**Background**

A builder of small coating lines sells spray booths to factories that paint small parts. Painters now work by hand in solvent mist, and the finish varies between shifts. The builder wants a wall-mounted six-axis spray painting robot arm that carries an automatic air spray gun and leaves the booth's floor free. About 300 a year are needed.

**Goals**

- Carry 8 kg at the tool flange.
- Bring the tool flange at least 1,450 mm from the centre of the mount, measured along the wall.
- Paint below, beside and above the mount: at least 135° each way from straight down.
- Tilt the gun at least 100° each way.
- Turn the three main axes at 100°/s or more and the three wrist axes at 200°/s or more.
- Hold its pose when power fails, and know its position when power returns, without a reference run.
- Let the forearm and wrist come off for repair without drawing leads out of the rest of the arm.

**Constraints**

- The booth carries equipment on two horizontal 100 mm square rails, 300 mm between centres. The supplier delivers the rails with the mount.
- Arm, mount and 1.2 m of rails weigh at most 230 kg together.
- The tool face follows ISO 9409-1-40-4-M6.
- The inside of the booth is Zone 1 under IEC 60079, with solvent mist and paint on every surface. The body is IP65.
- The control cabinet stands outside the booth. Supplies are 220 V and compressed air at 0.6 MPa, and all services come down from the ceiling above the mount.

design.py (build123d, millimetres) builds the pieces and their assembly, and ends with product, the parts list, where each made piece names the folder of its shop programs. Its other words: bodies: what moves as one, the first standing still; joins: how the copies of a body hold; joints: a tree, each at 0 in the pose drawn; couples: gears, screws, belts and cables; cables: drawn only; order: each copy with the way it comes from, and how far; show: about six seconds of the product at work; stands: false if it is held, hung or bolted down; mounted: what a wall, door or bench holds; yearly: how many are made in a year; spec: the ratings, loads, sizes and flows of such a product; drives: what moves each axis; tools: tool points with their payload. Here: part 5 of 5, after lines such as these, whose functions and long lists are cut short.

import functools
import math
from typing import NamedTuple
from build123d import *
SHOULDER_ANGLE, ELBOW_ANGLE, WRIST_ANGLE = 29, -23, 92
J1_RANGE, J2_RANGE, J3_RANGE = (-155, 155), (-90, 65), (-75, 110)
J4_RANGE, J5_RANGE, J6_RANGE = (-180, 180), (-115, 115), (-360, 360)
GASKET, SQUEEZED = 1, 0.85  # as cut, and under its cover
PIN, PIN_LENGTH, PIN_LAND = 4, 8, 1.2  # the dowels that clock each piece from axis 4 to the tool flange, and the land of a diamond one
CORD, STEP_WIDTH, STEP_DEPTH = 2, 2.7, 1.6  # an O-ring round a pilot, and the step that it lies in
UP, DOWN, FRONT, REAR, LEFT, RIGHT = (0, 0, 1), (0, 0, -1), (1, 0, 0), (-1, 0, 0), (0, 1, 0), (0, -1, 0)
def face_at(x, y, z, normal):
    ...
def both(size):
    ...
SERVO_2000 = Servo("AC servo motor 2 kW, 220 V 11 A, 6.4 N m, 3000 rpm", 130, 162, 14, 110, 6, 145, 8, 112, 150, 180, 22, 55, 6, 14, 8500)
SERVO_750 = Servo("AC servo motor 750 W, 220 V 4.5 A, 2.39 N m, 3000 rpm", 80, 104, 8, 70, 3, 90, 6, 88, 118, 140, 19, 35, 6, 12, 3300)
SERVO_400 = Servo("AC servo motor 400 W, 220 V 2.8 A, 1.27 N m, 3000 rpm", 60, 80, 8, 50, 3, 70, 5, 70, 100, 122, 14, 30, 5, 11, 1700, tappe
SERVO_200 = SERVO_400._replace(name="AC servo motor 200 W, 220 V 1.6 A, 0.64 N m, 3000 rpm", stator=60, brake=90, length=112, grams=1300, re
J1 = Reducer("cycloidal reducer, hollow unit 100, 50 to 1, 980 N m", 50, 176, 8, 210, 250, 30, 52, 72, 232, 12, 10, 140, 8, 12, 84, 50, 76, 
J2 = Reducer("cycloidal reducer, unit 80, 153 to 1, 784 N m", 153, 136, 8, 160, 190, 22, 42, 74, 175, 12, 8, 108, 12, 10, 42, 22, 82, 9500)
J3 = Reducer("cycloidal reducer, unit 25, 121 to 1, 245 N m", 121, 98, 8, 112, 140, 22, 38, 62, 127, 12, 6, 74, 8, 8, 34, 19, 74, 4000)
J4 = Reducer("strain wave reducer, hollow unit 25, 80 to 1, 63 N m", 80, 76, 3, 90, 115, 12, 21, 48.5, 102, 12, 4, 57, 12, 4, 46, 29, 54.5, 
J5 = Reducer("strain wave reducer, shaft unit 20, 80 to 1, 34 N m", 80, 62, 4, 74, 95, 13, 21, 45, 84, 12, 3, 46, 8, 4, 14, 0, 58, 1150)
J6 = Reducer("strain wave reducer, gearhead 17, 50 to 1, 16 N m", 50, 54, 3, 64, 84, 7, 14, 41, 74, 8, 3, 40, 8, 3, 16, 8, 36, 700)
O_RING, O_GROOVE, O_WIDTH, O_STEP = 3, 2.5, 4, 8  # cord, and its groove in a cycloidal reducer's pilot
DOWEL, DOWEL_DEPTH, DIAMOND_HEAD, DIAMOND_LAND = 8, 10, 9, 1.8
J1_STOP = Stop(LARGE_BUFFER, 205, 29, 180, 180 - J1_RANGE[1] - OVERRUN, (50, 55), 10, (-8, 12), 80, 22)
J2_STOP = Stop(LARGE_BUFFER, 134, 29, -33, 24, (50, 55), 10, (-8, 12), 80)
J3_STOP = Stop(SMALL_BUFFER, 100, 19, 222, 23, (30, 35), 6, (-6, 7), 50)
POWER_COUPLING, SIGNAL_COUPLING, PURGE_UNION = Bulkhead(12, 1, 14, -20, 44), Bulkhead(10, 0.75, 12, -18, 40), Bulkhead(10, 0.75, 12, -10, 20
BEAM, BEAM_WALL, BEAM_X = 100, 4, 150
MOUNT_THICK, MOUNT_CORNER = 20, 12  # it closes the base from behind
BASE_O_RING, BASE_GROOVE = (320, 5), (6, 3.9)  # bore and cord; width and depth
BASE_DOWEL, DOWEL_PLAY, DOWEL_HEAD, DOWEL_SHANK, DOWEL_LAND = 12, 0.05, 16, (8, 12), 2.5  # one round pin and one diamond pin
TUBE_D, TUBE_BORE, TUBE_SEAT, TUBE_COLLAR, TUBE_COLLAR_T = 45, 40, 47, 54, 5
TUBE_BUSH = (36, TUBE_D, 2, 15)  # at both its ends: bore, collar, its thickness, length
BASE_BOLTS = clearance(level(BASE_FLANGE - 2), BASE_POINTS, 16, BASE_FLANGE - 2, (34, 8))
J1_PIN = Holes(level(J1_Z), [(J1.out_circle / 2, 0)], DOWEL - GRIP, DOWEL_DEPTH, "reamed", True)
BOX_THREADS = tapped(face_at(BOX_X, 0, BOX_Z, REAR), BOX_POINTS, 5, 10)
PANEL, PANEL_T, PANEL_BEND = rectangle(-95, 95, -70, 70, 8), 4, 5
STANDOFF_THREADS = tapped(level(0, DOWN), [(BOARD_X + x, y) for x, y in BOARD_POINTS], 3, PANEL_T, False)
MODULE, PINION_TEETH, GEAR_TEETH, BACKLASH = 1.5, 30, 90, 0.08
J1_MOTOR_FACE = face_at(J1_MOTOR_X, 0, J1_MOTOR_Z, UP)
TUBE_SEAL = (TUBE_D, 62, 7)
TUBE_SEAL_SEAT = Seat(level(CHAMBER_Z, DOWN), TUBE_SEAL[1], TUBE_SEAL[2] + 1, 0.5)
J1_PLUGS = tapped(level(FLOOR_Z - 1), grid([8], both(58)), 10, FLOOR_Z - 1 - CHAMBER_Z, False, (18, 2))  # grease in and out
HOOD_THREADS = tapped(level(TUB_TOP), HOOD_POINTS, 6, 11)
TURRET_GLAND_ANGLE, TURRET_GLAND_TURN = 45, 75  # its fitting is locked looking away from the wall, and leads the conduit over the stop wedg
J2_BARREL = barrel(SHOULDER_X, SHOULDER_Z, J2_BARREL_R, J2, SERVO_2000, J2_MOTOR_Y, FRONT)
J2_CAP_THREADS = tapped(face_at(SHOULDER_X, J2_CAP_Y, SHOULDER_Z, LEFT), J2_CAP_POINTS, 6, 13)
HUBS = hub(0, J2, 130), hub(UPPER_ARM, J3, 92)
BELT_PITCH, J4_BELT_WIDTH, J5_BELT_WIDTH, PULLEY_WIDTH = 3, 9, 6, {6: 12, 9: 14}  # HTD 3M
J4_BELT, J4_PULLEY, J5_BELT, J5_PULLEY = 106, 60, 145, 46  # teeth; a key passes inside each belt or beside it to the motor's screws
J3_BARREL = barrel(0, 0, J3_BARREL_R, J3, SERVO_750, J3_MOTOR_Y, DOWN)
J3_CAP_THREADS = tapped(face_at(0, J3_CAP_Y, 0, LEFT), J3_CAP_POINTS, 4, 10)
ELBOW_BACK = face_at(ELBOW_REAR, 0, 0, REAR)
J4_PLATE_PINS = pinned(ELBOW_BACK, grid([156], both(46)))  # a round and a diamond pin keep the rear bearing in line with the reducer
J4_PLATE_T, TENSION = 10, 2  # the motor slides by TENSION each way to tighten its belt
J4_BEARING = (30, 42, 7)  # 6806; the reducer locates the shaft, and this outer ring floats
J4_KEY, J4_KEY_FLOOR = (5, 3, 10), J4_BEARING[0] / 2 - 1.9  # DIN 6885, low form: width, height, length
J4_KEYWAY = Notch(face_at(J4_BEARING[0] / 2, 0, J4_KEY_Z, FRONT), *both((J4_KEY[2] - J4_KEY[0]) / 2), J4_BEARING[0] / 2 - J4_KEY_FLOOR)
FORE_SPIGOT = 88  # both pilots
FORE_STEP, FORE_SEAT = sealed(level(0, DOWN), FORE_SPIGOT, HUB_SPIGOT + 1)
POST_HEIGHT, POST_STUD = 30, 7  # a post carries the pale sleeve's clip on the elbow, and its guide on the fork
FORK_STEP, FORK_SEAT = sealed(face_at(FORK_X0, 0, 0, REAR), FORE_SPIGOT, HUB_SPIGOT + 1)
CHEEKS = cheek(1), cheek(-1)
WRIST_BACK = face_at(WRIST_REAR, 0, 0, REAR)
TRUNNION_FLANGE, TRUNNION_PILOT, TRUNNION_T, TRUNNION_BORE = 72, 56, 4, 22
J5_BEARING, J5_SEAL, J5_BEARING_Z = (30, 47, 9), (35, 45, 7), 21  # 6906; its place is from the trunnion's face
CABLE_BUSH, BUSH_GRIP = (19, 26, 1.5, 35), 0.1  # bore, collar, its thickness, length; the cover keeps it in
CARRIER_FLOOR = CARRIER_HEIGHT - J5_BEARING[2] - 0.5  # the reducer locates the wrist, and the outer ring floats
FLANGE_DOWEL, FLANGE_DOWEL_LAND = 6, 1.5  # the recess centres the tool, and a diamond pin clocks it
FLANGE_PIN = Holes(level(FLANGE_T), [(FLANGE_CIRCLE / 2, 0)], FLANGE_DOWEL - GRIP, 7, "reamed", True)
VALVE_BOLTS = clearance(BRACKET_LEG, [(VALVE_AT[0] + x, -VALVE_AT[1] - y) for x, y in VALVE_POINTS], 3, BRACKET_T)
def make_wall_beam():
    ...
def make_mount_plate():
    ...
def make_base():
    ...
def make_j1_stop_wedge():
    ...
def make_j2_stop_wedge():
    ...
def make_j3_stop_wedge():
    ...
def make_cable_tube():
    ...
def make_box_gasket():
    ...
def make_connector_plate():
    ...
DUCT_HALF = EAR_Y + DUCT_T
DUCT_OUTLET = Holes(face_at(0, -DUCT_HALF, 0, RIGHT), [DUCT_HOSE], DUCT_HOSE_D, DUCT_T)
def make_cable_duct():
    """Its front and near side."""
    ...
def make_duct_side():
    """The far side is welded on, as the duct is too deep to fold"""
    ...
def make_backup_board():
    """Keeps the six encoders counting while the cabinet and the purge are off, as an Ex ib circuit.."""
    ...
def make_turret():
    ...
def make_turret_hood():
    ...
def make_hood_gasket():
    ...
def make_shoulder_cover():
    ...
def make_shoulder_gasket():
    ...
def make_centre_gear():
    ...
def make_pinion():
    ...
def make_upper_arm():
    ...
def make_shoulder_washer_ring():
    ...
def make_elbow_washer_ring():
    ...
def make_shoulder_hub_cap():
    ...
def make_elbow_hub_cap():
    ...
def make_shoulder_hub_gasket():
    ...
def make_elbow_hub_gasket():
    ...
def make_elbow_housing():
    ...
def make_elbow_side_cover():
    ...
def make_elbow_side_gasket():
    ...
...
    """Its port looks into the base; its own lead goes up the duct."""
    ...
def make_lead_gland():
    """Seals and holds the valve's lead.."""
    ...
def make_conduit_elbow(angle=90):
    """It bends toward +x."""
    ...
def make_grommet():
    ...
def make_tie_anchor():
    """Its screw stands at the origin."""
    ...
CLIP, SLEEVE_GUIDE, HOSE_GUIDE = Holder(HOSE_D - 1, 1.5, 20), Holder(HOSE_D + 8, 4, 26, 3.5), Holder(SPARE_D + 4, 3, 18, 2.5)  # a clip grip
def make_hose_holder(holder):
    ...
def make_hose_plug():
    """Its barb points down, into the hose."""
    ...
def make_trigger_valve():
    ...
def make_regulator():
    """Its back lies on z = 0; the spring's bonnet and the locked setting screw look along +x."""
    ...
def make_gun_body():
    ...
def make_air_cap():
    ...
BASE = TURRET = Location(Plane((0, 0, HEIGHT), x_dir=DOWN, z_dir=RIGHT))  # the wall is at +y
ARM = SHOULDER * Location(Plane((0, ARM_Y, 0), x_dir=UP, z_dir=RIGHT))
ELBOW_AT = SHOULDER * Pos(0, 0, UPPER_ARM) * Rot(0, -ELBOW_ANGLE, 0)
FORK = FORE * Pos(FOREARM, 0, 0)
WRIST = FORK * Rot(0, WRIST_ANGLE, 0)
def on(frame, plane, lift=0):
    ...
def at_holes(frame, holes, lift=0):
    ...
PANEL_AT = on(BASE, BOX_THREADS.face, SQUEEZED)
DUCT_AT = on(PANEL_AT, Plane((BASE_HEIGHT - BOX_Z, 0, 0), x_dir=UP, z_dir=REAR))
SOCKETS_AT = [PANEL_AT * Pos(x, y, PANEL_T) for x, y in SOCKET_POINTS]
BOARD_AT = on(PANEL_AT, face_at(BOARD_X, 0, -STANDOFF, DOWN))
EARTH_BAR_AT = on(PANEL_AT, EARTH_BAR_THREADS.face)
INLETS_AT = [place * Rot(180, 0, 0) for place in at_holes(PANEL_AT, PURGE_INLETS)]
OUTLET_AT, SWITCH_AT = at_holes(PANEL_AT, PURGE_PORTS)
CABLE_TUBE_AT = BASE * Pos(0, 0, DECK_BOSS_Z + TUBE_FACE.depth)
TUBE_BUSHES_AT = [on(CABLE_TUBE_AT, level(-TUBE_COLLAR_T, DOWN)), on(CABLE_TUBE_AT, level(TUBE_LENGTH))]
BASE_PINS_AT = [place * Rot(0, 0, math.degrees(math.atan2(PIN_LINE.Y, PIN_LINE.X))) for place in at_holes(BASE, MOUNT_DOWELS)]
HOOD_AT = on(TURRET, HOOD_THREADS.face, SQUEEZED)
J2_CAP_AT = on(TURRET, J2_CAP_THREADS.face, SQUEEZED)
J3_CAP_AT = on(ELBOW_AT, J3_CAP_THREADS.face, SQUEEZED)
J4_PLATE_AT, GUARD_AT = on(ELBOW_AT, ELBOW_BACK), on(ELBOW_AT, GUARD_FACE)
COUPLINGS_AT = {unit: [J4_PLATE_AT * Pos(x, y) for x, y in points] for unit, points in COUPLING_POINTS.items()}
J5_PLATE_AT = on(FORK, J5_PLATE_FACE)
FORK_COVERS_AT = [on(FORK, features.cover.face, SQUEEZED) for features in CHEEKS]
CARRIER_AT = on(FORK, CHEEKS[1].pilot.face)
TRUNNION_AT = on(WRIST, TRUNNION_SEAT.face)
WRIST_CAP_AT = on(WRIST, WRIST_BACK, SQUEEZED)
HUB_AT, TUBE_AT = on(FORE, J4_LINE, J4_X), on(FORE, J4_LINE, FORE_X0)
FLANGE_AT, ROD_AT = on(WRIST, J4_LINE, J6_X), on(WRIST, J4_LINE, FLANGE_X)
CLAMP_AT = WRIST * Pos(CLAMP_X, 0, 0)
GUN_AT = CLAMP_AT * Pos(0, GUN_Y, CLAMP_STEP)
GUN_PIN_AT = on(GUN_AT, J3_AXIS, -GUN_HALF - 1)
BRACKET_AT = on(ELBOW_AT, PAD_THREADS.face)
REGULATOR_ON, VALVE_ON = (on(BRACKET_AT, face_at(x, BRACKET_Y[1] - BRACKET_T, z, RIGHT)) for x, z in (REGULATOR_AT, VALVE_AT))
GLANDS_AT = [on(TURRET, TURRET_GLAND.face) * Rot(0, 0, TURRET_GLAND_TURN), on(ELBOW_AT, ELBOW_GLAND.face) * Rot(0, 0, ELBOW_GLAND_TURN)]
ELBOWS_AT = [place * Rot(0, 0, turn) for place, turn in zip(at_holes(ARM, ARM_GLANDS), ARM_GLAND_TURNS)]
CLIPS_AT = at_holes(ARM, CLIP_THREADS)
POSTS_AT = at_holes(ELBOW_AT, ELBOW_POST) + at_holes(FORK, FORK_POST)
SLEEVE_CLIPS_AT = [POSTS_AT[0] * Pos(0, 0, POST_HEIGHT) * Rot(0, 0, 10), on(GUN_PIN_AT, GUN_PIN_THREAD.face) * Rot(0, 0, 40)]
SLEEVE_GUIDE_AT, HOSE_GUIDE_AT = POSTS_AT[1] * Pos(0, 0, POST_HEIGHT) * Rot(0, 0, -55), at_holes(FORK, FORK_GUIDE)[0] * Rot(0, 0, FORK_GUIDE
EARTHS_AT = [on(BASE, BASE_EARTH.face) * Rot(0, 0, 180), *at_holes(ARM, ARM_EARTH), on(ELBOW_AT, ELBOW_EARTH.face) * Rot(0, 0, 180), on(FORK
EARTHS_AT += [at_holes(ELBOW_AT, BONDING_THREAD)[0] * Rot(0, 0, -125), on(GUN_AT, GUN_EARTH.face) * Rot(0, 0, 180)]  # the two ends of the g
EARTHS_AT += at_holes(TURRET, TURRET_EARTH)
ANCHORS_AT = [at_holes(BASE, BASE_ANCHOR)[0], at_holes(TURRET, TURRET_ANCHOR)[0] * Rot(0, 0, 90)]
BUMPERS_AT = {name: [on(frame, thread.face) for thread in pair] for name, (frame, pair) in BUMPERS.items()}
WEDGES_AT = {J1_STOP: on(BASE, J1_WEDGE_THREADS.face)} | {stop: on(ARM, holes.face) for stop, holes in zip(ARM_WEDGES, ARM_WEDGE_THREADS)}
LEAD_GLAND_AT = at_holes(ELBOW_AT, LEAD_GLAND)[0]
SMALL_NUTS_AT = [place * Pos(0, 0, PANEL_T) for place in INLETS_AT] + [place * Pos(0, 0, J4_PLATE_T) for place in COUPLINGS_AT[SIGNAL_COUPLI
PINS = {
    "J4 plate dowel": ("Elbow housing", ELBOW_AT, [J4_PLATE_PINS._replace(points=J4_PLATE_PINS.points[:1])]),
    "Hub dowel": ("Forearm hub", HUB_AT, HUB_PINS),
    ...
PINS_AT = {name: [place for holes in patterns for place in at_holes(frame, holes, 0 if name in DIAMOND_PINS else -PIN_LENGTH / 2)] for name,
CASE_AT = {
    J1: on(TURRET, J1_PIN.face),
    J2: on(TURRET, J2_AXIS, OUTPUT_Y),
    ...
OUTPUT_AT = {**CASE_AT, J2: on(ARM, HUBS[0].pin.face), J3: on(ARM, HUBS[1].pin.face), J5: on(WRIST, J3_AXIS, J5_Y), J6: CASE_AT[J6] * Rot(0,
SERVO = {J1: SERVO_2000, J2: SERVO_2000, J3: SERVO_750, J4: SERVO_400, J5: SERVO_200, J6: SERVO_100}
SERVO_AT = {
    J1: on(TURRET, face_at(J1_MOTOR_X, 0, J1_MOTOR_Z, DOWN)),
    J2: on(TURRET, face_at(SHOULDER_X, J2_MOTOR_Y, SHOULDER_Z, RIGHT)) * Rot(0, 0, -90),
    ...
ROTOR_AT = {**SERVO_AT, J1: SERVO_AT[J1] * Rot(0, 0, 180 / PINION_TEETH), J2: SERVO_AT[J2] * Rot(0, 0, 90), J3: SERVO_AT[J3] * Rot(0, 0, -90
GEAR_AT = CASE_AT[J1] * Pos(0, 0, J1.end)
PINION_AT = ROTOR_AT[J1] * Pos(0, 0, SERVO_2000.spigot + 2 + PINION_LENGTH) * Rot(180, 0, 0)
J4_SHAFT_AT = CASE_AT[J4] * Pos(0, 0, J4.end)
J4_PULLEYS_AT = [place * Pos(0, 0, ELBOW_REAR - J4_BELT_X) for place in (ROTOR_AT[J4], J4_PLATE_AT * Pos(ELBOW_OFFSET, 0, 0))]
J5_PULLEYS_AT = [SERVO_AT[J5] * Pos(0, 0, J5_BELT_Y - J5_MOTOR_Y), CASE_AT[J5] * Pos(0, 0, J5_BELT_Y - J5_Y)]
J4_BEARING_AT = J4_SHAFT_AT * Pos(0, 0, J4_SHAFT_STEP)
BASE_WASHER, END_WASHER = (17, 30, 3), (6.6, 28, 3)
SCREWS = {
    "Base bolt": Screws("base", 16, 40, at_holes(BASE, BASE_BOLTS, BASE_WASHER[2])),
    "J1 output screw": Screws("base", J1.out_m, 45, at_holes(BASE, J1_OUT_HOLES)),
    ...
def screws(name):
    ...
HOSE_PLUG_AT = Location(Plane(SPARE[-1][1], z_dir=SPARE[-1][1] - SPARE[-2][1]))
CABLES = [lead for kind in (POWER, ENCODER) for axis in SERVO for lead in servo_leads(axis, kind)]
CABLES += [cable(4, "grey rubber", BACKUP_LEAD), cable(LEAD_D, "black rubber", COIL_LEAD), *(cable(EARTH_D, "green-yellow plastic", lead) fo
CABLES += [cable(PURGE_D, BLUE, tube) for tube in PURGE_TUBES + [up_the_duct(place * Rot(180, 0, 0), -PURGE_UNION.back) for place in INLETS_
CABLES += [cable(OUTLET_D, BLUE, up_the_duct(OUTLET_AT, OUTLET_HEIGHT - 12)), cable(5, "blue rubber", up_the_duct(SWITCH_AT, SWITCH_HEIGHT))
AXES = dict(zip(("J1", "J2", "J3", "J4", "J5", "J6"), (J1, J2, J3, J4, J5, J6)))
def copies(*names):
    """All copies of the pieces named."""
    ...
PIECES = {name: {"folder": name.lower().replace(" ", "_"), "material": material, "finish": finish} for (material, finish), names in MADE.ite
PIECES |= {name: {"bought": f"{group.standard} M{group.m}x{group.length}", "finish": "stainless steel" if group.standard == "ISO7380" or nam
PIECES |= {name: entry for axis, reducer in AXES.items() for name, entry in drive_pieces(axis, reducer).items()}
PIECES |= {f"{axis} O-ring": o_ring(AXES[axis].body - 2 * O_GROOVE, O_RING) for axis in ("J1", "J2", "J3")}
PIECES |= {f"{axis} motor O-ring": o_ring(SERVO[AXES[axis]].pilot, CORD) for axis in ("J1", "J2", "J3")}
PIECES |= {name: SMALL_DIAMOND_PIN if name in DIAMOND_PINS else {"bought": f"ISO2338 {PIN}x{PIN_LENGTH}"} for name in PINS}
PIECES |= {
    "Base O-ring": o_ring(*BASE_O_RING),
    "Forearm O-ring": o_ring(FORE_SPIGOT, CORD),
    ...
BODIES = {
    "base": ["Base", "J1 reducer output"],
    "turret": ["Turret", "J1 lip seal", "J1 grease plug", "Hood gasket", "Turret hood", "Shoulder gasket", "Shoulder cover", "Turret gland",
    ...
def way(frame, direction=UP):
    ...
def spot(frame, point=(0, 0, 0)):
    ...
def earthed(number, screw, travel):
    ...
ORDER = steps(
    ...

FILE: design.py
    "Gun clip screw",
    *earthed(6, "Gun earth screw", 10),
)


def hinge(name, carrier, moves, frame, axis=UP, limits=None, drawn=0):
    joint = {"name": name, "type": "hinge", "on": carrier, "moves": moves, "at": spot(frame), "axis": way(frame, axis)}
    return joint | ({"range": [limit - drawn for limit in limits]} if limits else {})


def geared(follows, axis):
    return {"follows": follows, "drive": axis, "ratio": -AXES[axis].ratio, "between": copies(f"{axis} reducer input", f"{axis} reducer output"), "unit": True}


def drive(axis, rated, peak, first_stage=1):
    speed = round(3000 * 6 / (AXES[axis].ratio * first_stage))
    return {"joint": axis, "by": copies(f"{axis} motor stator", f"{axis} motor rotor"), "rated": rated, "peak": peak, "speed": speed, "brake": True}


if __name__ == "__main__":
    beam, gland, conduit_elbow, socket = make_wall_beam(), make_conduit_elbow(TURRET_GLAND_ANGLE), make_conduit_elbow(), make_socket()
    fork_cover, fork_gasket, hose_clip, grease_plug = make_fork_cover(), make_fork_gasket(), make_hose_holder(CLIP), make_grease_plug()
    standoff, post, pin = make_standoff(5.5, STANDOFF_THREAD, PANEL_T), make_standoff(10, POST_THREAD, POST_STUD), make_dowel(PIN, PIN_LENGTH)
    dowel = make_locating_pin(DOWEL, DIAMOND_HEAD, DOWEL, DOWEL_DEPTH, DIAMOND_LAND)
    diamond = make_locating_pin(PIN, PIN_LENGTH / 2, PIN, PIN_LENGTH / 2, PIN_LAND)
    earth_ring, lock_nut, forearm_o_ring = make_earth_ring(), make_lock_nut(), make_o_ring(FORE_SPIGOT, CORD)
    j4_inner, j4_outer = bearing_rings(J4_BEARING, 35)
    j5_inner, j5_outer = bearing_rings(J5_BEARING, 39)
    assembly = Compound(
        children=[
            *[on(BASE, face_at(x, 0, -MOUNT_THICK - BEAM / 2, LEFT)) * beam for x in both(BEAM_X)],  # Wall beam
            BASE * make_mount_plate(),  # Mount plate-1
            BASE_PINS_AT[0] * make_locating_pin(BASE_DOWEL, DOWEL_HEAD, *DOWEL_SHANK),  # Base dowel-1
            BASE_PINS_AT[1] * make_locating_pin(BASE_DOWEL, DOWEL_HEAD, *DOWEL_SHANK, DOWEL_LAND),  # Diamond pin-1
            BASE * make_base(),  # Base-1
            BASE * Pos(0, 0, BASE_GROOVE[1] / 2) * make_o_ring(*BASE_O_RING),  # Base O-ring-1
            *[place * earth_ring for place in EARTHS_AT],  # Earth ring
            *[place * make_tie_anchor() for place in ANCHORS_AT],  # Tie anchor
            *[place * make_ring(*BASE_WASHER) for place in at_holes(BASE, BASE_BOLTS)],  # Base washer
            CABLE_TUBE_AT * make_cable_tube(),  # Cable tube-1
            *[place * make_cable_bush(TUBE_BUSH, TUBE_BORE) for place in TUBE_BUSHES_AT],  # Tube bush
            WEDGES_AT[J1_STOP] * make_j1_stop_wedge(),  # J1 stop wedge-1
            *[place * make_bumper(J1_STOP.buffer) for place in BUMPERS_AT["J1 bumper"]],  # J1 bumper
            at_holes(BASE, J1_PIN)[0] * dowel,  # J1 dowel-1
            on(BASE, BOX_THREADS.face) * make_box_gasket(),  # Box gasket-1
            PANEL_AT * make_connector_plate(),  # Connector plate-1
            SOCKETS_AT[0] * socket,  # Power socket-1
            SOCKETS_AT[1] * socket,  # Signal socket-1
            EARTH_BAR_AT * make_earth_bar(),  # Earth bar-1
            *[place * make_bulkhead(PURGE_UNION) for place in INLETS_AT + COUPLINGS_AT[PURGE_UNION]],  # Purge union
            *[place * make_panel_nut(PURGE_UNION) for place in SMALL_NUTS_AT],  # Small panel nut
            OUTLET_AT * make_purge_outlet(),  # Purge outlet-1
            SWITCH_AT * make_purge_switch(),  # Purge pressure switch-1
            *[place * standoff for place in at_holes(PANEL_AT, STANDOFF_THREADS)],  # Standoff
            BOARD_AT * make_backup_board(),  # Backup board-1
            DUCT_AT * make_cable_duct(),  # Cable duct-1
            on(DUCT_AT, Plane.XZ, -DUCT_HALF) * make_duct_side(),  # Duct side-1
            at_holes(DUCT_AT, DUCT_OUTLET)[0] * make_grommet(),  # Grommet-1
            TURRET * make_turret(),  # Turret-1
            on(TURRET, TUBE_SEAL_SEAT.face, -TUBE_SEAL_SEAT.depth) * make_shaft_seal(*TUBE_SEAL),  # J1 lip seal-1
            *[place * grease_plug for place in at_holes(TURRET, J1_PLUGS)],  # J1 grease plug
            on(TURRET, J1_MOTOR_FACE, -STEP_DEPTH / 2) * make_o_ring(SERVO_2000.pilot, CORD),  # J1 motor O-ring-1
            on(TURRET, J2_BARREL.motor_step.face, -STEP_DEPTH / 2) * make_o_ring(SERVO_2000.pilot, CORD),  # J2 motor O-ring-1
            on(ELBOW_AT, J3_BARREL.motor_step.face, -STEP_DEPTH / 2) * make_o_ring(SERVO_750.pilot, CORD),  # J3 motor O-ring-1
            *[on(frame, features.drain.face, -2) * make_screw("ISO4026", 10, PLUG_LENGTH) for frame, features in ((TURRET, J2_BARREL), (ELBOW_AT, J3_BARREL))],  # Drain plug
            GEAR_AT * make_centre_gear(),  # Centre gear-1
            PINION_AT * make_pinion(),  # Pinion-1
            PINION_AT * Pos(0, 0, -END_WASHER[2]) * make_ring(*END_WASHER),  # Pinion washer-1
            on(TURRET, HOOD_THREADS.face) * make_hood_gasket(),  # Hood gasket-1
            HOOD_AT * make_turret_hood(),  # Turret hood-1
            on(TURRET, J2_CAP_THREADS.face) * make_shoulder_gasket(),  # Shoulder gasket-1
            J2_CAP_AT * make_shoulder_cover(),  # Shoulder cover-1
            GLANDS_AT[0] * gland,  # Turret gland-1
            ARM * make_upper_arm(),  # Upper arm-1
            *[at_holes(ARM, features.pin)[0] * dowel for features in HUBS],  # Arm dowel
            *[at_holes(ARM, features.plug)[0] * grease_plug for features in HUBS],  # Arm grease plug
            WEDGES_AT[J2_STOP] * make_j2_stop_wedge(),  # J2 stop wedge-1
            WEDGES_AT[J3_STOP] * make_j3_stop_wedge(),  # J3 stop wedge-1
            *[place * make_bumper(J2_STOP.buffer) for place in BUMPERS_AT["Arm bumper"]],  # Arm bumper
            *[place * make_bumper(J3_STOP.buffer) for place in BUMPERS_AT["Elbow bumper"]],  # Elbow bumper
            on(ARM, HUBS[0].screws.face) * make_shoulder_washer_ring(),  # Shoulder washer ring-1
            on(ARM, HUBS[1].screws.face) * make_elbow_washer_ring(),  # Elbow washer ring-1
            on(ARM, HUBS[0].cap_threads.face) * make_shoulder_hub_gasket(),  # Shoulder hub gasket-1
            on(ARM, HUBS[1].cap_threads.face) * make_elbow_hub_gasket(),  # Elbow hub gasket-1
            on(ARM, HUBS[0].cap_threads.face, SQUEEZED) * make_shoulder_hub_cap(),  # Shoulder hub cap-1
            on(ARM, HUBS[1].cap_threads.face, SQUEEZED) * make_elbow_hub_cap(),  # Elbow hub cap-1
            *[place * conduit_elbow for place in ELBOWS_AT],  # Conduit elbow
            *[place * hose_clip for place in CLIPS_AT],  # Hose clip
            *[place * hose_clip for place in SLEEVE_CLIPS_AT],  # Sleeve clip
            SLEEVE_GUIDE_AT * make_hose_holder(SLEEVE_GUIDE),  # Sleeve guide-1
            HOSE_GUIDE_AT * make_hose_holder(HOSE_GUIDE),  # Hose guide-1
            HOSE_PLUG_AT * make_hose_plug(),  # Hose plug-1
            *[place * post for place in POSTS_AT],  # Clip post
            *[place * pin for place in PINS_AT["J4 plate dowel"]],  # J4 plate dowel
            at_holes(ELBOW_AT, J4_PLATE_PINS)[1] * Rot(0, 0, 90) * diamond,  # J4 plate diamond pin-1
            *[place * diamond for place in PINS_AT["Hub dowel"]],  # Hub dowel
            *[place * pin for place in PINS_AT["Fork dowel"]],  # Fork dowel
            *[place * diamond for place in PINS_AT["Wrist dowel"]],  # Wrist dowel
            *[place * diamond for place in PINS_AT["J6 dowel"]],  # J6 dowel
            ELBOW_AT * make_elbow_housing(),  # Elbow housing-1
            on(ELBOW_AT, J3_CAP_THREADS.face) * make_elbow_side_gasket(),  # Elbow side gasket-1
            J3_CAP_AT * make_elbow_side_cover(),  # Elbow side cover-1
            J4_PLATE_AT * make_elbow_rear_gasket(),  # Elbow rear gasket-1
            on(ELBOW_AT, ELBOW_BACK, SQUEEZED) * make_elbow_rear_cover(),  # Elbow rear cover-1
            GLANDS_AT[1] * conduit_elbow,  # Elbow gland-1
            J4_PLATE_AT * make_j4_motor_plate(),  # J4 motor plate-1
            GUARD_AT * make_j4_shaft_guard(),  # J4 shaft guard-1
            *[place * make_bulkhead(POWER_COUPLING) for place in COUPLINGS_AT[POWER_COUPLING]],  # Wrist connector
            *[place * make_bulkhead(SIGNAL_COUPLING) for place in COUPLINGS_AT[SIGNAL_COUPLING]],  # Encoder connector
            *[place * Pos(0, 0, J4_PLATE_T) * make_panel_nut(POWER_COUPLING) for place in COUPLINGS_AT[POWER_COUPLING]],  # Large panel nut
            LEAD_GLAND_AT * make_lead_gland(),  # Lead gland-1
            J4_SHAFT_AT * make_j4_drive_shaft(),  # J4 drive shaft-1
            on(J4_SHAFT_AT, J4_KEYWAY.face, -J4_KEYWAY.depth) * make_key(*J4_KEY),  # J4 shaft key-1
            J4_BEARING_AT * j4_inner,  # J4 bearing inner ring-1
            J4_BEARING_AT * j4_outer,  # J4 bearing outer ring-1
            J4_PULLEYS_AT[0] * make_pulley(J4_PULLEY, J4_BELT_WIDTH, SERVO_400.shaft, SERVO_400.key, True),  # J4 motor pulley-1
            J4_PULLEYS_AT[1] * make_pulley(J4_PULLEY, J4_BELT_WIDTH, J4_BEARING[0], J4_KEY[0]),  # J4 shaft pulley-1
            J4_PULLEYS_AT[1] * Rot(0, 0, 180) * make_belt(J4_BELT, J4_PULLEY, J4_BELT_WIDTH),  # J4 belt-1
            BRACKET_AT * make_valve_bracket(),  # Valve bracket-1
            REGULATOR_ON * make_regulator(),  # Air regulator-1
            VALVE_ON * make_trigger_valve(),  # Trigger valve-1
            *[place * lock_nut for place in at_holes(BRACKET_AT, VALVE_BOLTS)],  # Valve nut
            HUB_AT * make_forearm_hub(),  # Forearm hub-1
            HUB_AT * make_cable_liner(),  # Cable liner-1
            TUBE_AT * make_forearm_tube(),  # Forearm tube-1
            *[on(frame, step.face, -STEP_DEPTH / 2) * forearm_o_ring for frame, step in ((TUBE_AT, FORE_STEP), (FORK, FORK_STEP))],  # Forearm O-ring
            FORK * make_wrist_fork(),  # Wrist fork-1
            *[on(FORK, features.cover.face) * fork_gasket for features in CHEEKS],  # Fork gasket
            *[place * fork_cover for place in FORK_COVERS_AT],  # Fork cover
            J5_PLATE_AT * make_j5_motor_plate(),  # J5 motor plate-1
            J5_PULLEYS_AT[0] * make_pulley(J5_PULLEY, J5_BELT_WIDTH, SERVO_200.shaft, SERVO_200.key, True),  # J5 motor pulley-1
            J5_PULLEYS_AT[1] * make_pulley(J5_PULLEY, J5_BELT_WIDTH, J5.shaft, INPUT_KEYS[J5]),  # J5 input pulley-1
            J5_PULLEYS_AT[1] * Rot(0, 0, 180) * make_belt(J5_BELT, J5_PULLEY, J5_BELT_WIDTH),  # J5 belt-1
            CARRIER_AT * make_bearing_carrier(),  # Bearing carrier-1
            CARRIER_AT * Pos(0, 0, CARRIER_FLOOR - J5_SEAL[2] - 1) * make_shaft_seal(*J5_SEAL),  # J5 lip seal-1
            TRUNNION_AT * Pos(0, 0, J5_BEARING_Z) * j5_inner,  # J5 bearing inner ring-1
            TRUNNION_AT * Pos(0, 0, J5_BEARING_Z) * j5_outer,  # J5 bearing outer ring-1
            TRUNNION_AT * Pos(0, 0, GROOVE_Z) * make_circlip(),  # Circlip-1
            TRUNNION_AT * make_trunnion(),  # Trunnion-1
            TRUNNION_AT * Pos(0, 0, TRUNNION_END) * make_cable_bush(CABLE_BUSH, TRUNNION_BORE),  # Cable bush-1
            WRIST * make_wrist_body(),  # Wrist body-1
            on(WRIST, WRIST_BACK) * make_wrist_gasket(),  # Wrist gasket-1
            WRIST_CAP_AT * make_wrist_cap(),  # Wrist cap-1
            FLANGE_AT * make_tool_flange(),  # Tool flange-1
            at_holes(FLANGE_AT, FLANGE_PIN)[0] * make_locating_pin(FLANGE_DOWEL, FLANGE_PIN.depth, FLANGE_DOWEL, FLANGE_PIN.depth, FLANGE_DOWEL_LAND),  # Flange dowel-1
            ROD_AT * make_rod_flange(),  # Rod flange-1
            ROD_AT * make_gun_rod(),  # Gun rod-1
            CLAMP_AT * make_cross_clamp(),  # Cross clamp-1
            GUN_PIN_AT * make_gun_pin(),  # Gun pin-1
            GUN_AT * make_gun_body(),  # Spray gun body-1
            GUN_AT * make_air_cap(),  # Spray gun air cap-1
            CASE_AT[J1] * make_reducer_case(J1),  # J1 reducer case-1
            OUTPUT_AT[J1] * make_reducer_output(J1),  # J1 reducer output-1
            CASE_AT[J1] * make_reducer_input(J1),  # J1 reducer input-1
            CASE_AT[J1] * Pos(0, 0, J1.seat + O_STEP) * make_o_ring(J1.body - 2 * O_GROOVE, O_RING),  # J1 O-ring-1
            SERVO_AT[J1] * make_servo_stator(SERVO[J1]),  # J1 motor stator-1
            ROTOR_AT[J1] * make_servo_rotor(SERVO[J1]),  # J1 motor rotor-1
            SERVO_AT[J1] * make_servo_brake(SERVO[J1]),  # J1 brake-1
            SERVO_AT[J1] * make_servo_encoder(SERVO[J1]),  # J1 encoder-1
            CASE_AT[J2] * make_reducer_case(J2),  # J2 reducer case-1
            OUTPUT_AT[J2] * make_reducer_output(J2),  # J2 reducer output-1
            CASE_AT[J2] * make_reducer_input(J2),  # J2 reducer input-1
            CASE_AT[J2] * Pos(0, 0, J2.seat + O_STEP) * make_o_ring(J2.body - 2 * O_GROOVE, O_RING),  # J2 O-ring-1
            SERVO_AT[J2] * make_servo_stator(SERVO[J2]),  # J2 motor stator-1
            ROTOR_AT[J2] * make_servo_rotor(SERVO[J2]),  # J2 motor rotor-1
            SERVO_AT[J2] * make_servo_brake(SERVO[J2]),  # J2 brake-1
            SERVO_AT[J2] * make_servo_encoder(SERVO[J2]),  # J2 encoder-1
            CASE_AT[J3] * make_reducer_case(J3),  # J3 reducer case-1
            OUTPUT_AT[J3] * make_reducer_output(J3),  # J3 reducer output-1
            CASE_AT[J3] * make_reducer_input(J3),  # J3 reducer input-1
            CASE_AT[J3] * Pos(0, 0, J3.seat + O_STEP) * make_o_ring(J3.body - 2 * O_GROOVE, O_RING),  # J3 O-ring-1
            SERVO_AT[J3] * make_servo_stator(SERVO[J3]),  # J3 motor stator-1
            ROTOR_AT[J3] * make_servo_rotor(SERVO[J3]),  # J3 motor rotor-1
            SERVO_AT[J3] * make_servo_brake(SERVO[J3]),  # J3 brake-1
            SERVO_AT[J3] * make_servo_encoder(SERVO[J3]),  # J3 encoder-1
            CASE_AT[J4] * make_reducer_case(J4),  # J4 reducer case-1
            OUTPUT_AT[J4] * make_reducer_output(J4),  # J4 reducer output-1
            CASE_AT[J4] * make_reducer_input(J4),  # J4 reducer input-1
            SERVO_AT[J4] * make_servo_stator(SERVO[J4]),  # J4 motor stator-1
            ROTOR_AT[J4] * make_servo_rotor(SERVO[J4]),  # J4 motor rotor-1
            SERVO_AT[J4] * make_servo_brake(SERVO[J4]),  # J4 brake-1
            SERVO_AT[J4] * make_servo_encoder(SERVO[J4]),  # J4 encoder-1
            CASE_AT[J5] * make_reducer_case(J5),  # J5 reducer case-1
            OUTPUT_AT[J5] * make_reducer_output(J5),  # J5 reducer output-1
            CASE_AT[J5] * make_reducer_input(J5),  # J5 reducer input-1
            SERVO_AT[J5] * make_servo_stator(SERVO[J5]),  # J5 motor stator-1
            ROTOR_AT[J5] * make_servo_rotor(SERVO[J5]),  # J5 motor rotor-1
            SERVO_AT[J5] * make_servo_brake(SERVO[J5]),  # J5 brake-1
            SERVO_AT[J5] * make_servo_encoder(SERVO[J5]),  # J5 encoder-1
            CASE_AT[J6] * make_reducer_case(J6),  # J6 reducer case-1
            OUTPUT_AT[J6] * make_reducer_output(J6),  # J6 reducer output-1
            CASE_AT[J6] * make_reducer_input(J6),  # J6 reducer input-1
            SERVO_AT[J6] * make_servo_stator(SERVO[J6]),  # J6 motor stator-1
            ROTOR_AT[J6] * make_servo_rotor(SERVO[J6]),  # J6 motor rotor-1
            SERVO_AT[J6] * make_servo_brake(SERVO[J6]),  # J6 brake-1
            SERVO_AT[J6] * make_servo_encoder(SERVO[J6]),  # J6 encoder-1
            *screws("Base bolt"),  # Base bolt
            *screws("J1 output screw"),  # J1 output screw
            *screws("Connector plate screw"),  # Connector plate screw
            *screws("Socket screw"),  # Socket screw
            *screws("Board screw"),  # Board screw
            *screws("Earth bar screw"),  # Earth bar screw
            *screws("Duct screw"),  # Duct screw
            *screws("Base earth screw"),  # Base earth screw
            *screws("Base anchor screw"),  # Base anchor screw
            *screws("J1 wedge screw"),  # J1 wedge screw
            *screws("Turret anchor screw"),  # Turret anchor screw
            *screws("Turret earth screw"),  # Turret earth screw
            *screws("J1 case screw"),  # J1 case screw
            *screws("J1 motor screw"),  # J1 motor screw
            *screws("Hood screw"),  # Hood screw
            *screws("J2 case screw"),  # J2 case screw
            *screws("J2 motor screw"),  # J2 motor screw
            *screws("Shoulder cover screw"),  # Shoulder cover screw
            *screws("Centre gear screw"),  # Centre gear screw
            *screws("Pinion screw"),  # Pinion screw
            *screws("J2 output screw"),  # J2 output screw
            *screws("J3 output screw"),  # J3 output screw
            *screws("J2 wedge screw"),  # J2 wedge screw
            *screws("J3 wedge screw"),  # J3 wedge screw
            *screws("Arm earth screw"),  # Arm earth screw
            *screws("Hub cap screw"),  # Hub cap screw
            *screws("Hose clip screw"),  # Hose clip screw
            *screws("J3 case screw"),  # J3 case screw
            *screws("J3 motor screw"),  # J3 motor screw
            *screws("Elbow side screw"),  # Elbow side screw
            *screws("J4 case screw"),  # J4 case screw
            *screws("Guard screw"),  # Guard screw
            *screws("J4 motor screw"),  # J4 motor screw
            *screws("J4 plate screw"),  # J4 plate screw
            *screws("Elbow earth screw"),  # Elbow earth screw
            *screws("Bonding screw"),  # Bonding screw
            *screws("Elbow rear screw"),  # Elbow rear screw
            *screws("Bracket screw"),  # Bracket screw
            *screws("Regulator screw"),  # Regulator screw
            *screws("Valve screw"),  # Valve screw
            *screws("Drive shaft screw"),  # Drive shaft screw
            *screws("J4 shaft set screw"),  # J4 shaft set screw
            *screws("J4 motor set screw"),  # J4 motor set screw
            *screws("J4 output screw"),  # J4 output screw
            *screws("Forearm root screw"),  # Forearm root screw
            *screws("Forearm tip screw"),  # Forearm tip screw
            *screws("J5 case screw"),  # J5 case screw
            *screws("J5 motor screw"),  # J5 motor screw
            *screws("J5 plate screw"),  # J5 plate screw
            *screws("Carrier screw"),  # Carrier screw
            *screws("Fork earth screw"),  # Fork earth screw
            *screws("Sleeve clip screw"),  # Sleeve clip screw
            *screws("Guide screw"),  # Guide screw
            *screws("Fork cover screw"),  # Fork cover screw
            *screws("J5 motor set screw"),  # J5 motor set screw
            *screws("J5 input set screw"),  # J5 input set screw
            *screws("J5 output screw"),  # J5 output screw
            *screws("Trunnion screw"),  # Trunnion screw
            *screws("J6 case screw"),  # J6 case screw
            *screws("J6 motor screw"),  # J6 motor screw
            *screws("Wrist cap screw"),  # Wrist cap screw
            *screws("J6 output screw"),  # J6 output screw
            *screws("Gun rod screw"),  # Gun rod screw
            *screws("Clamp screw"),  # Clamp screw
            *screws("Gun lock screw"),  # Gun lock screw
            *screws("Gun clip screw"),  # Gun clip screw
            *screws("Gun earth screw"),  # Gun earth screw
        ]
    )

product = {
    "name": "Wall-mounted six-axis spray painting robot",
    "yearly": 300,

    "pieces": PIECES,
    "bodies": {body: copies(*names, *(name for name, group in SCREWS.items() if group.body == body)) for body, names in BODIES.items()},
    "joins": [
        *[[beam, "Mount plate-1", "weld"] for beam in copies("Wall beam")],
        ["Duct side-1", "Cable duct-1", "weld"],
        ["Gun rod-1", "Rod flange-1", "weld"],
        ["Cable tube-1", "Base-1", "press"],
        *[[bush, "Cable tube-1", "press"] for bush in copies("Tube bush")],
        ["J1 lip seal-1", "Turret-1", "press"],
        ["Cable liner-1", "Forearm hub-1", "press"],
        ["J4 bearing inner ring-1", "J4 drive shaft-1", "press"],
        ["J5 lip seal-1", "Bearing carrier-1", "press"],
        ["J5 bearing inner ring-1", "Trunnion-1", "press"],
        ["Cable bush-1", "Trunnion-1", "press"],
        ["Circlip-1", "Trunnion-1", "snap"],
        ["Grommet-1", "Cable duct-1", "snap"],
        ["Cross clamp-1", "Gun rod-1", "clamp"],
        ["Cross clamp-1", "Gun pin-1", "clamp"],
        *[[pin, "Mount plate-1", "press"] for pin in copies("Base dowel", "Diamond pin")],
        *[[pin, f"{piece}-1", "press"] for name, (piece, _, _) in PINS.items() for pin in copies(name)],
        *[[pin, "Upper arm-1", "press"] for pin in copies("Arm dowel")],
        ["J1 dowel-1", "Base-1", "press"],
        ["J4 plate diamond pin-1", "Elbow housing-1", "press"],
        ["Flange dowel-1", "Tool flange-1", "press"],
    ],
    "joints": [
        hinge("J1", "base", "turret", CASE_AT[J1], UP, J1_RANGE),
        hinge("J2", "turret", "upper arm", CASE_AT[J2], DOWN, J2_RANGE, SHOULDER_ANGLE),
        hinge("J3", "upper arm", "elbow", CASE_AT[J3], DOWN, J3_RANGE, ELBOW_ANGLE),
        hinge("J4", "elbow", "forearm", CASE_AT[J4], DOWN, J4_RANGE),
        hinge("J5", "forearm", "wrist", CASE_AT[J5], UP, J5_RANGE, WRIST_ANGLE),
        hinge("J6", "wrist", "tool", CASE_AT[J6], DOWN, J6_RANGE),
        hinge("J1 gear", "turret", "J1 gear", GEAR_AT),
        hinge("J1 rotor", "turret", "J1 rotor", PINION_AT),
        hinge("J2 rotor", "turret", "J2 rotor", SERVO_AT[J2]),
        hinge("J3 rotor", "elbow", "J3 rotor", SERVO_AT[J3]),
        hinge("J4 shaft", "elbow", "J4 shaft", J4_BEARING_AT, DOWN),
        hinge("J4 rotor", "elbow", "J4 rotor", SERVO_AT[J4], DOWN),
        hinge("J5 input", "forearm", "J5 input", J5_PULLEYS_AT[1]),
        hinge("J5 rotor", "forearm", "J5 rotor", SERVO_AT[J5]),
        hinge("J6 rotor", "wrist", "J6 rotor", SERVO_AT[J6]),
    ],
    "couples": [
        geared("J1 gear", "J1"),
        {"follows": "J1 rotor", "drive": "J1 gear", "ratio": -GEAR_TEETH / PINION_TEETH, "between": ["Pinion-1", "Centre gear-1"]},
        geared("J2 rotor", "J2"),
        geared("J3 rotor", "J3"),
        geared("J4 shaft", "J4"),
        {"follows": "J4 rotor", "drive": "J4 shaft", "between": ["J4 motor pulley-1", "J4 shaft pulley-1"], "belt": "J4 belt-1"},
        geared("J5 input", "J5"),
        {"follows": "J5 rotor", "drive": "J5 input", "between": ["J5 motor pulley-1", "J5 input pulley-1"], "belt": "J5 belt-1"},
        geared("J6 rotor", "J6"),
    ],
    # rated: the lesser of the reducer's rating and the motor's torque through gearing of 80 % (70 % in the wrist)
    "drives": [drive("J1", 768, 2200, GEAR_TEETH / PINION_TEETH), drive("J2", 783, 1960), drive("J3", 231, 612), drive("J4", 63, 137), drive("J5", 34, 74), drive("J6", 11, 33)],
    "tools": [{"on": "Tool flange-1", "at": spot(ROD_AT), "payload_kg": 8}],
    # The cabinet and the purge unit stand outside the booth; the leads end at the two sockets on the base.
    # Power socket: six drives on 220 V feed the motors (J1, J2 11 A; J3 4.5 A; J4 2.8 A; J5 1.6 A; J6 1.1 A; three times that for 3 s).
    #   J1 to J3 take the nine 40 A contacts, J4 to J6 nine of the twelve 10 A ones.
    #   Each power lead holds U, V, W and earth (J1, J2 2.5 mm2; J3 0.75 mm2; J4 to J6 0.5 mm2) and a brake pair, with thin ETFE insulation.
    #   Behind the plate its earth core branches to the earth bar, and its brake pair to the signal socket; these tails are left out
    #   The earth bar also serves earth screws in base, turret, upper arm and elbow; the fork's has a tail from the J5 lead; the wrist is earthed by its motor's bare flange.
    #   A wire in the pale sleeve leads the gun's static charge to the elbow.
    # Signal socket, 38 of 42 poles: each drive feeds its encoder with 5 V, 0.15 A, and reads it and the motor's temperature by RS-485 (24 poles);
    #   a relay for each brake gives 24 V, 0.3 to 0.9 A (12 poles); an output gives the trigger valve's coil 24 V, 0.13 A, by a lead in the harness (2 poles).
    #   The backup board adds 3.6 V for the turn counters, and is the one circuit that stays live without the purge, so it is intrinsically safe (Ex ib):
    #   it has no capacitor, each of its two cells has 100 ohm and a diode, and each output 1 k and a diode, which let 4 mA at most into a shorted lead.
    #   The cells are changed one after the other, with the plate drawn off on its service loop.
    # Wrist connectors: one for each of the power leads of J5 and J6, 4.8 A at most; their encoder leads have screened connectors of their own.
    # Purge (Ex px): clean air goes by two tubes to the shoulder and the wrist, and back through all rooms and the outlet to the purge unit.
    #   That lets the supplies on only after 4 min at 100 L/min, ten times the rooms' 40 L, and then holds 20 mbar.
    #   The pressure switch has its own lead to an Ex ia barrier; under 5 mbar it opens the stop chain and takes off all supplies.
    # The fuses and the residual current device of the supply are in the cabinet.
    # Emergency stops, the booth door, the purge and the pendant's enabling switch open a two-channel relay that cuts the drives, sets the brakes and drops the valve.
    "cables": CABLES,
    "order": ORDER,
    "show": [
        {"move": {"J1": -28, "J2": -12, "J3": 10, "J4": -30, "J5": -15, "J6": 90}, "seconds": 1},
        {"move": {"J1": 28, "J4": 30}, "seconds": 1.2},
        {"move": {"J2": -35, "J3": 25, "J5": -45}, "seconds": 0.7},
        {"move": {"J1": -28, "J4": -30}, "seconds": 1.2},
        {"move": {"J2": -50, "J3": 35, "J4": 0, "J5": -125, "J6": -90}, "seconds": 0.9},
        {"move": {"J1": 0, "J2": 0, "J3": 0, "J4": 0, "J5": 0, "J6": 0}, "seconds": 1.2},
    ],
    "stands": False,
    "mounted": copies("Wall beam"),
    # The mass is an estimate: 140 kg of arm, with 56 kg of beams, plate and duct.
    "spec": {
        "grams": 196000,
        "volts": 220,
        "ip": 65,
        "mates": [["Tool flange-1", "PCD 40"]],
        "loads": [{"on": "Tool flange-1", "newtons": 80, "way": list(DOWN), "at": spot(ROD_AT)}],
    },
}
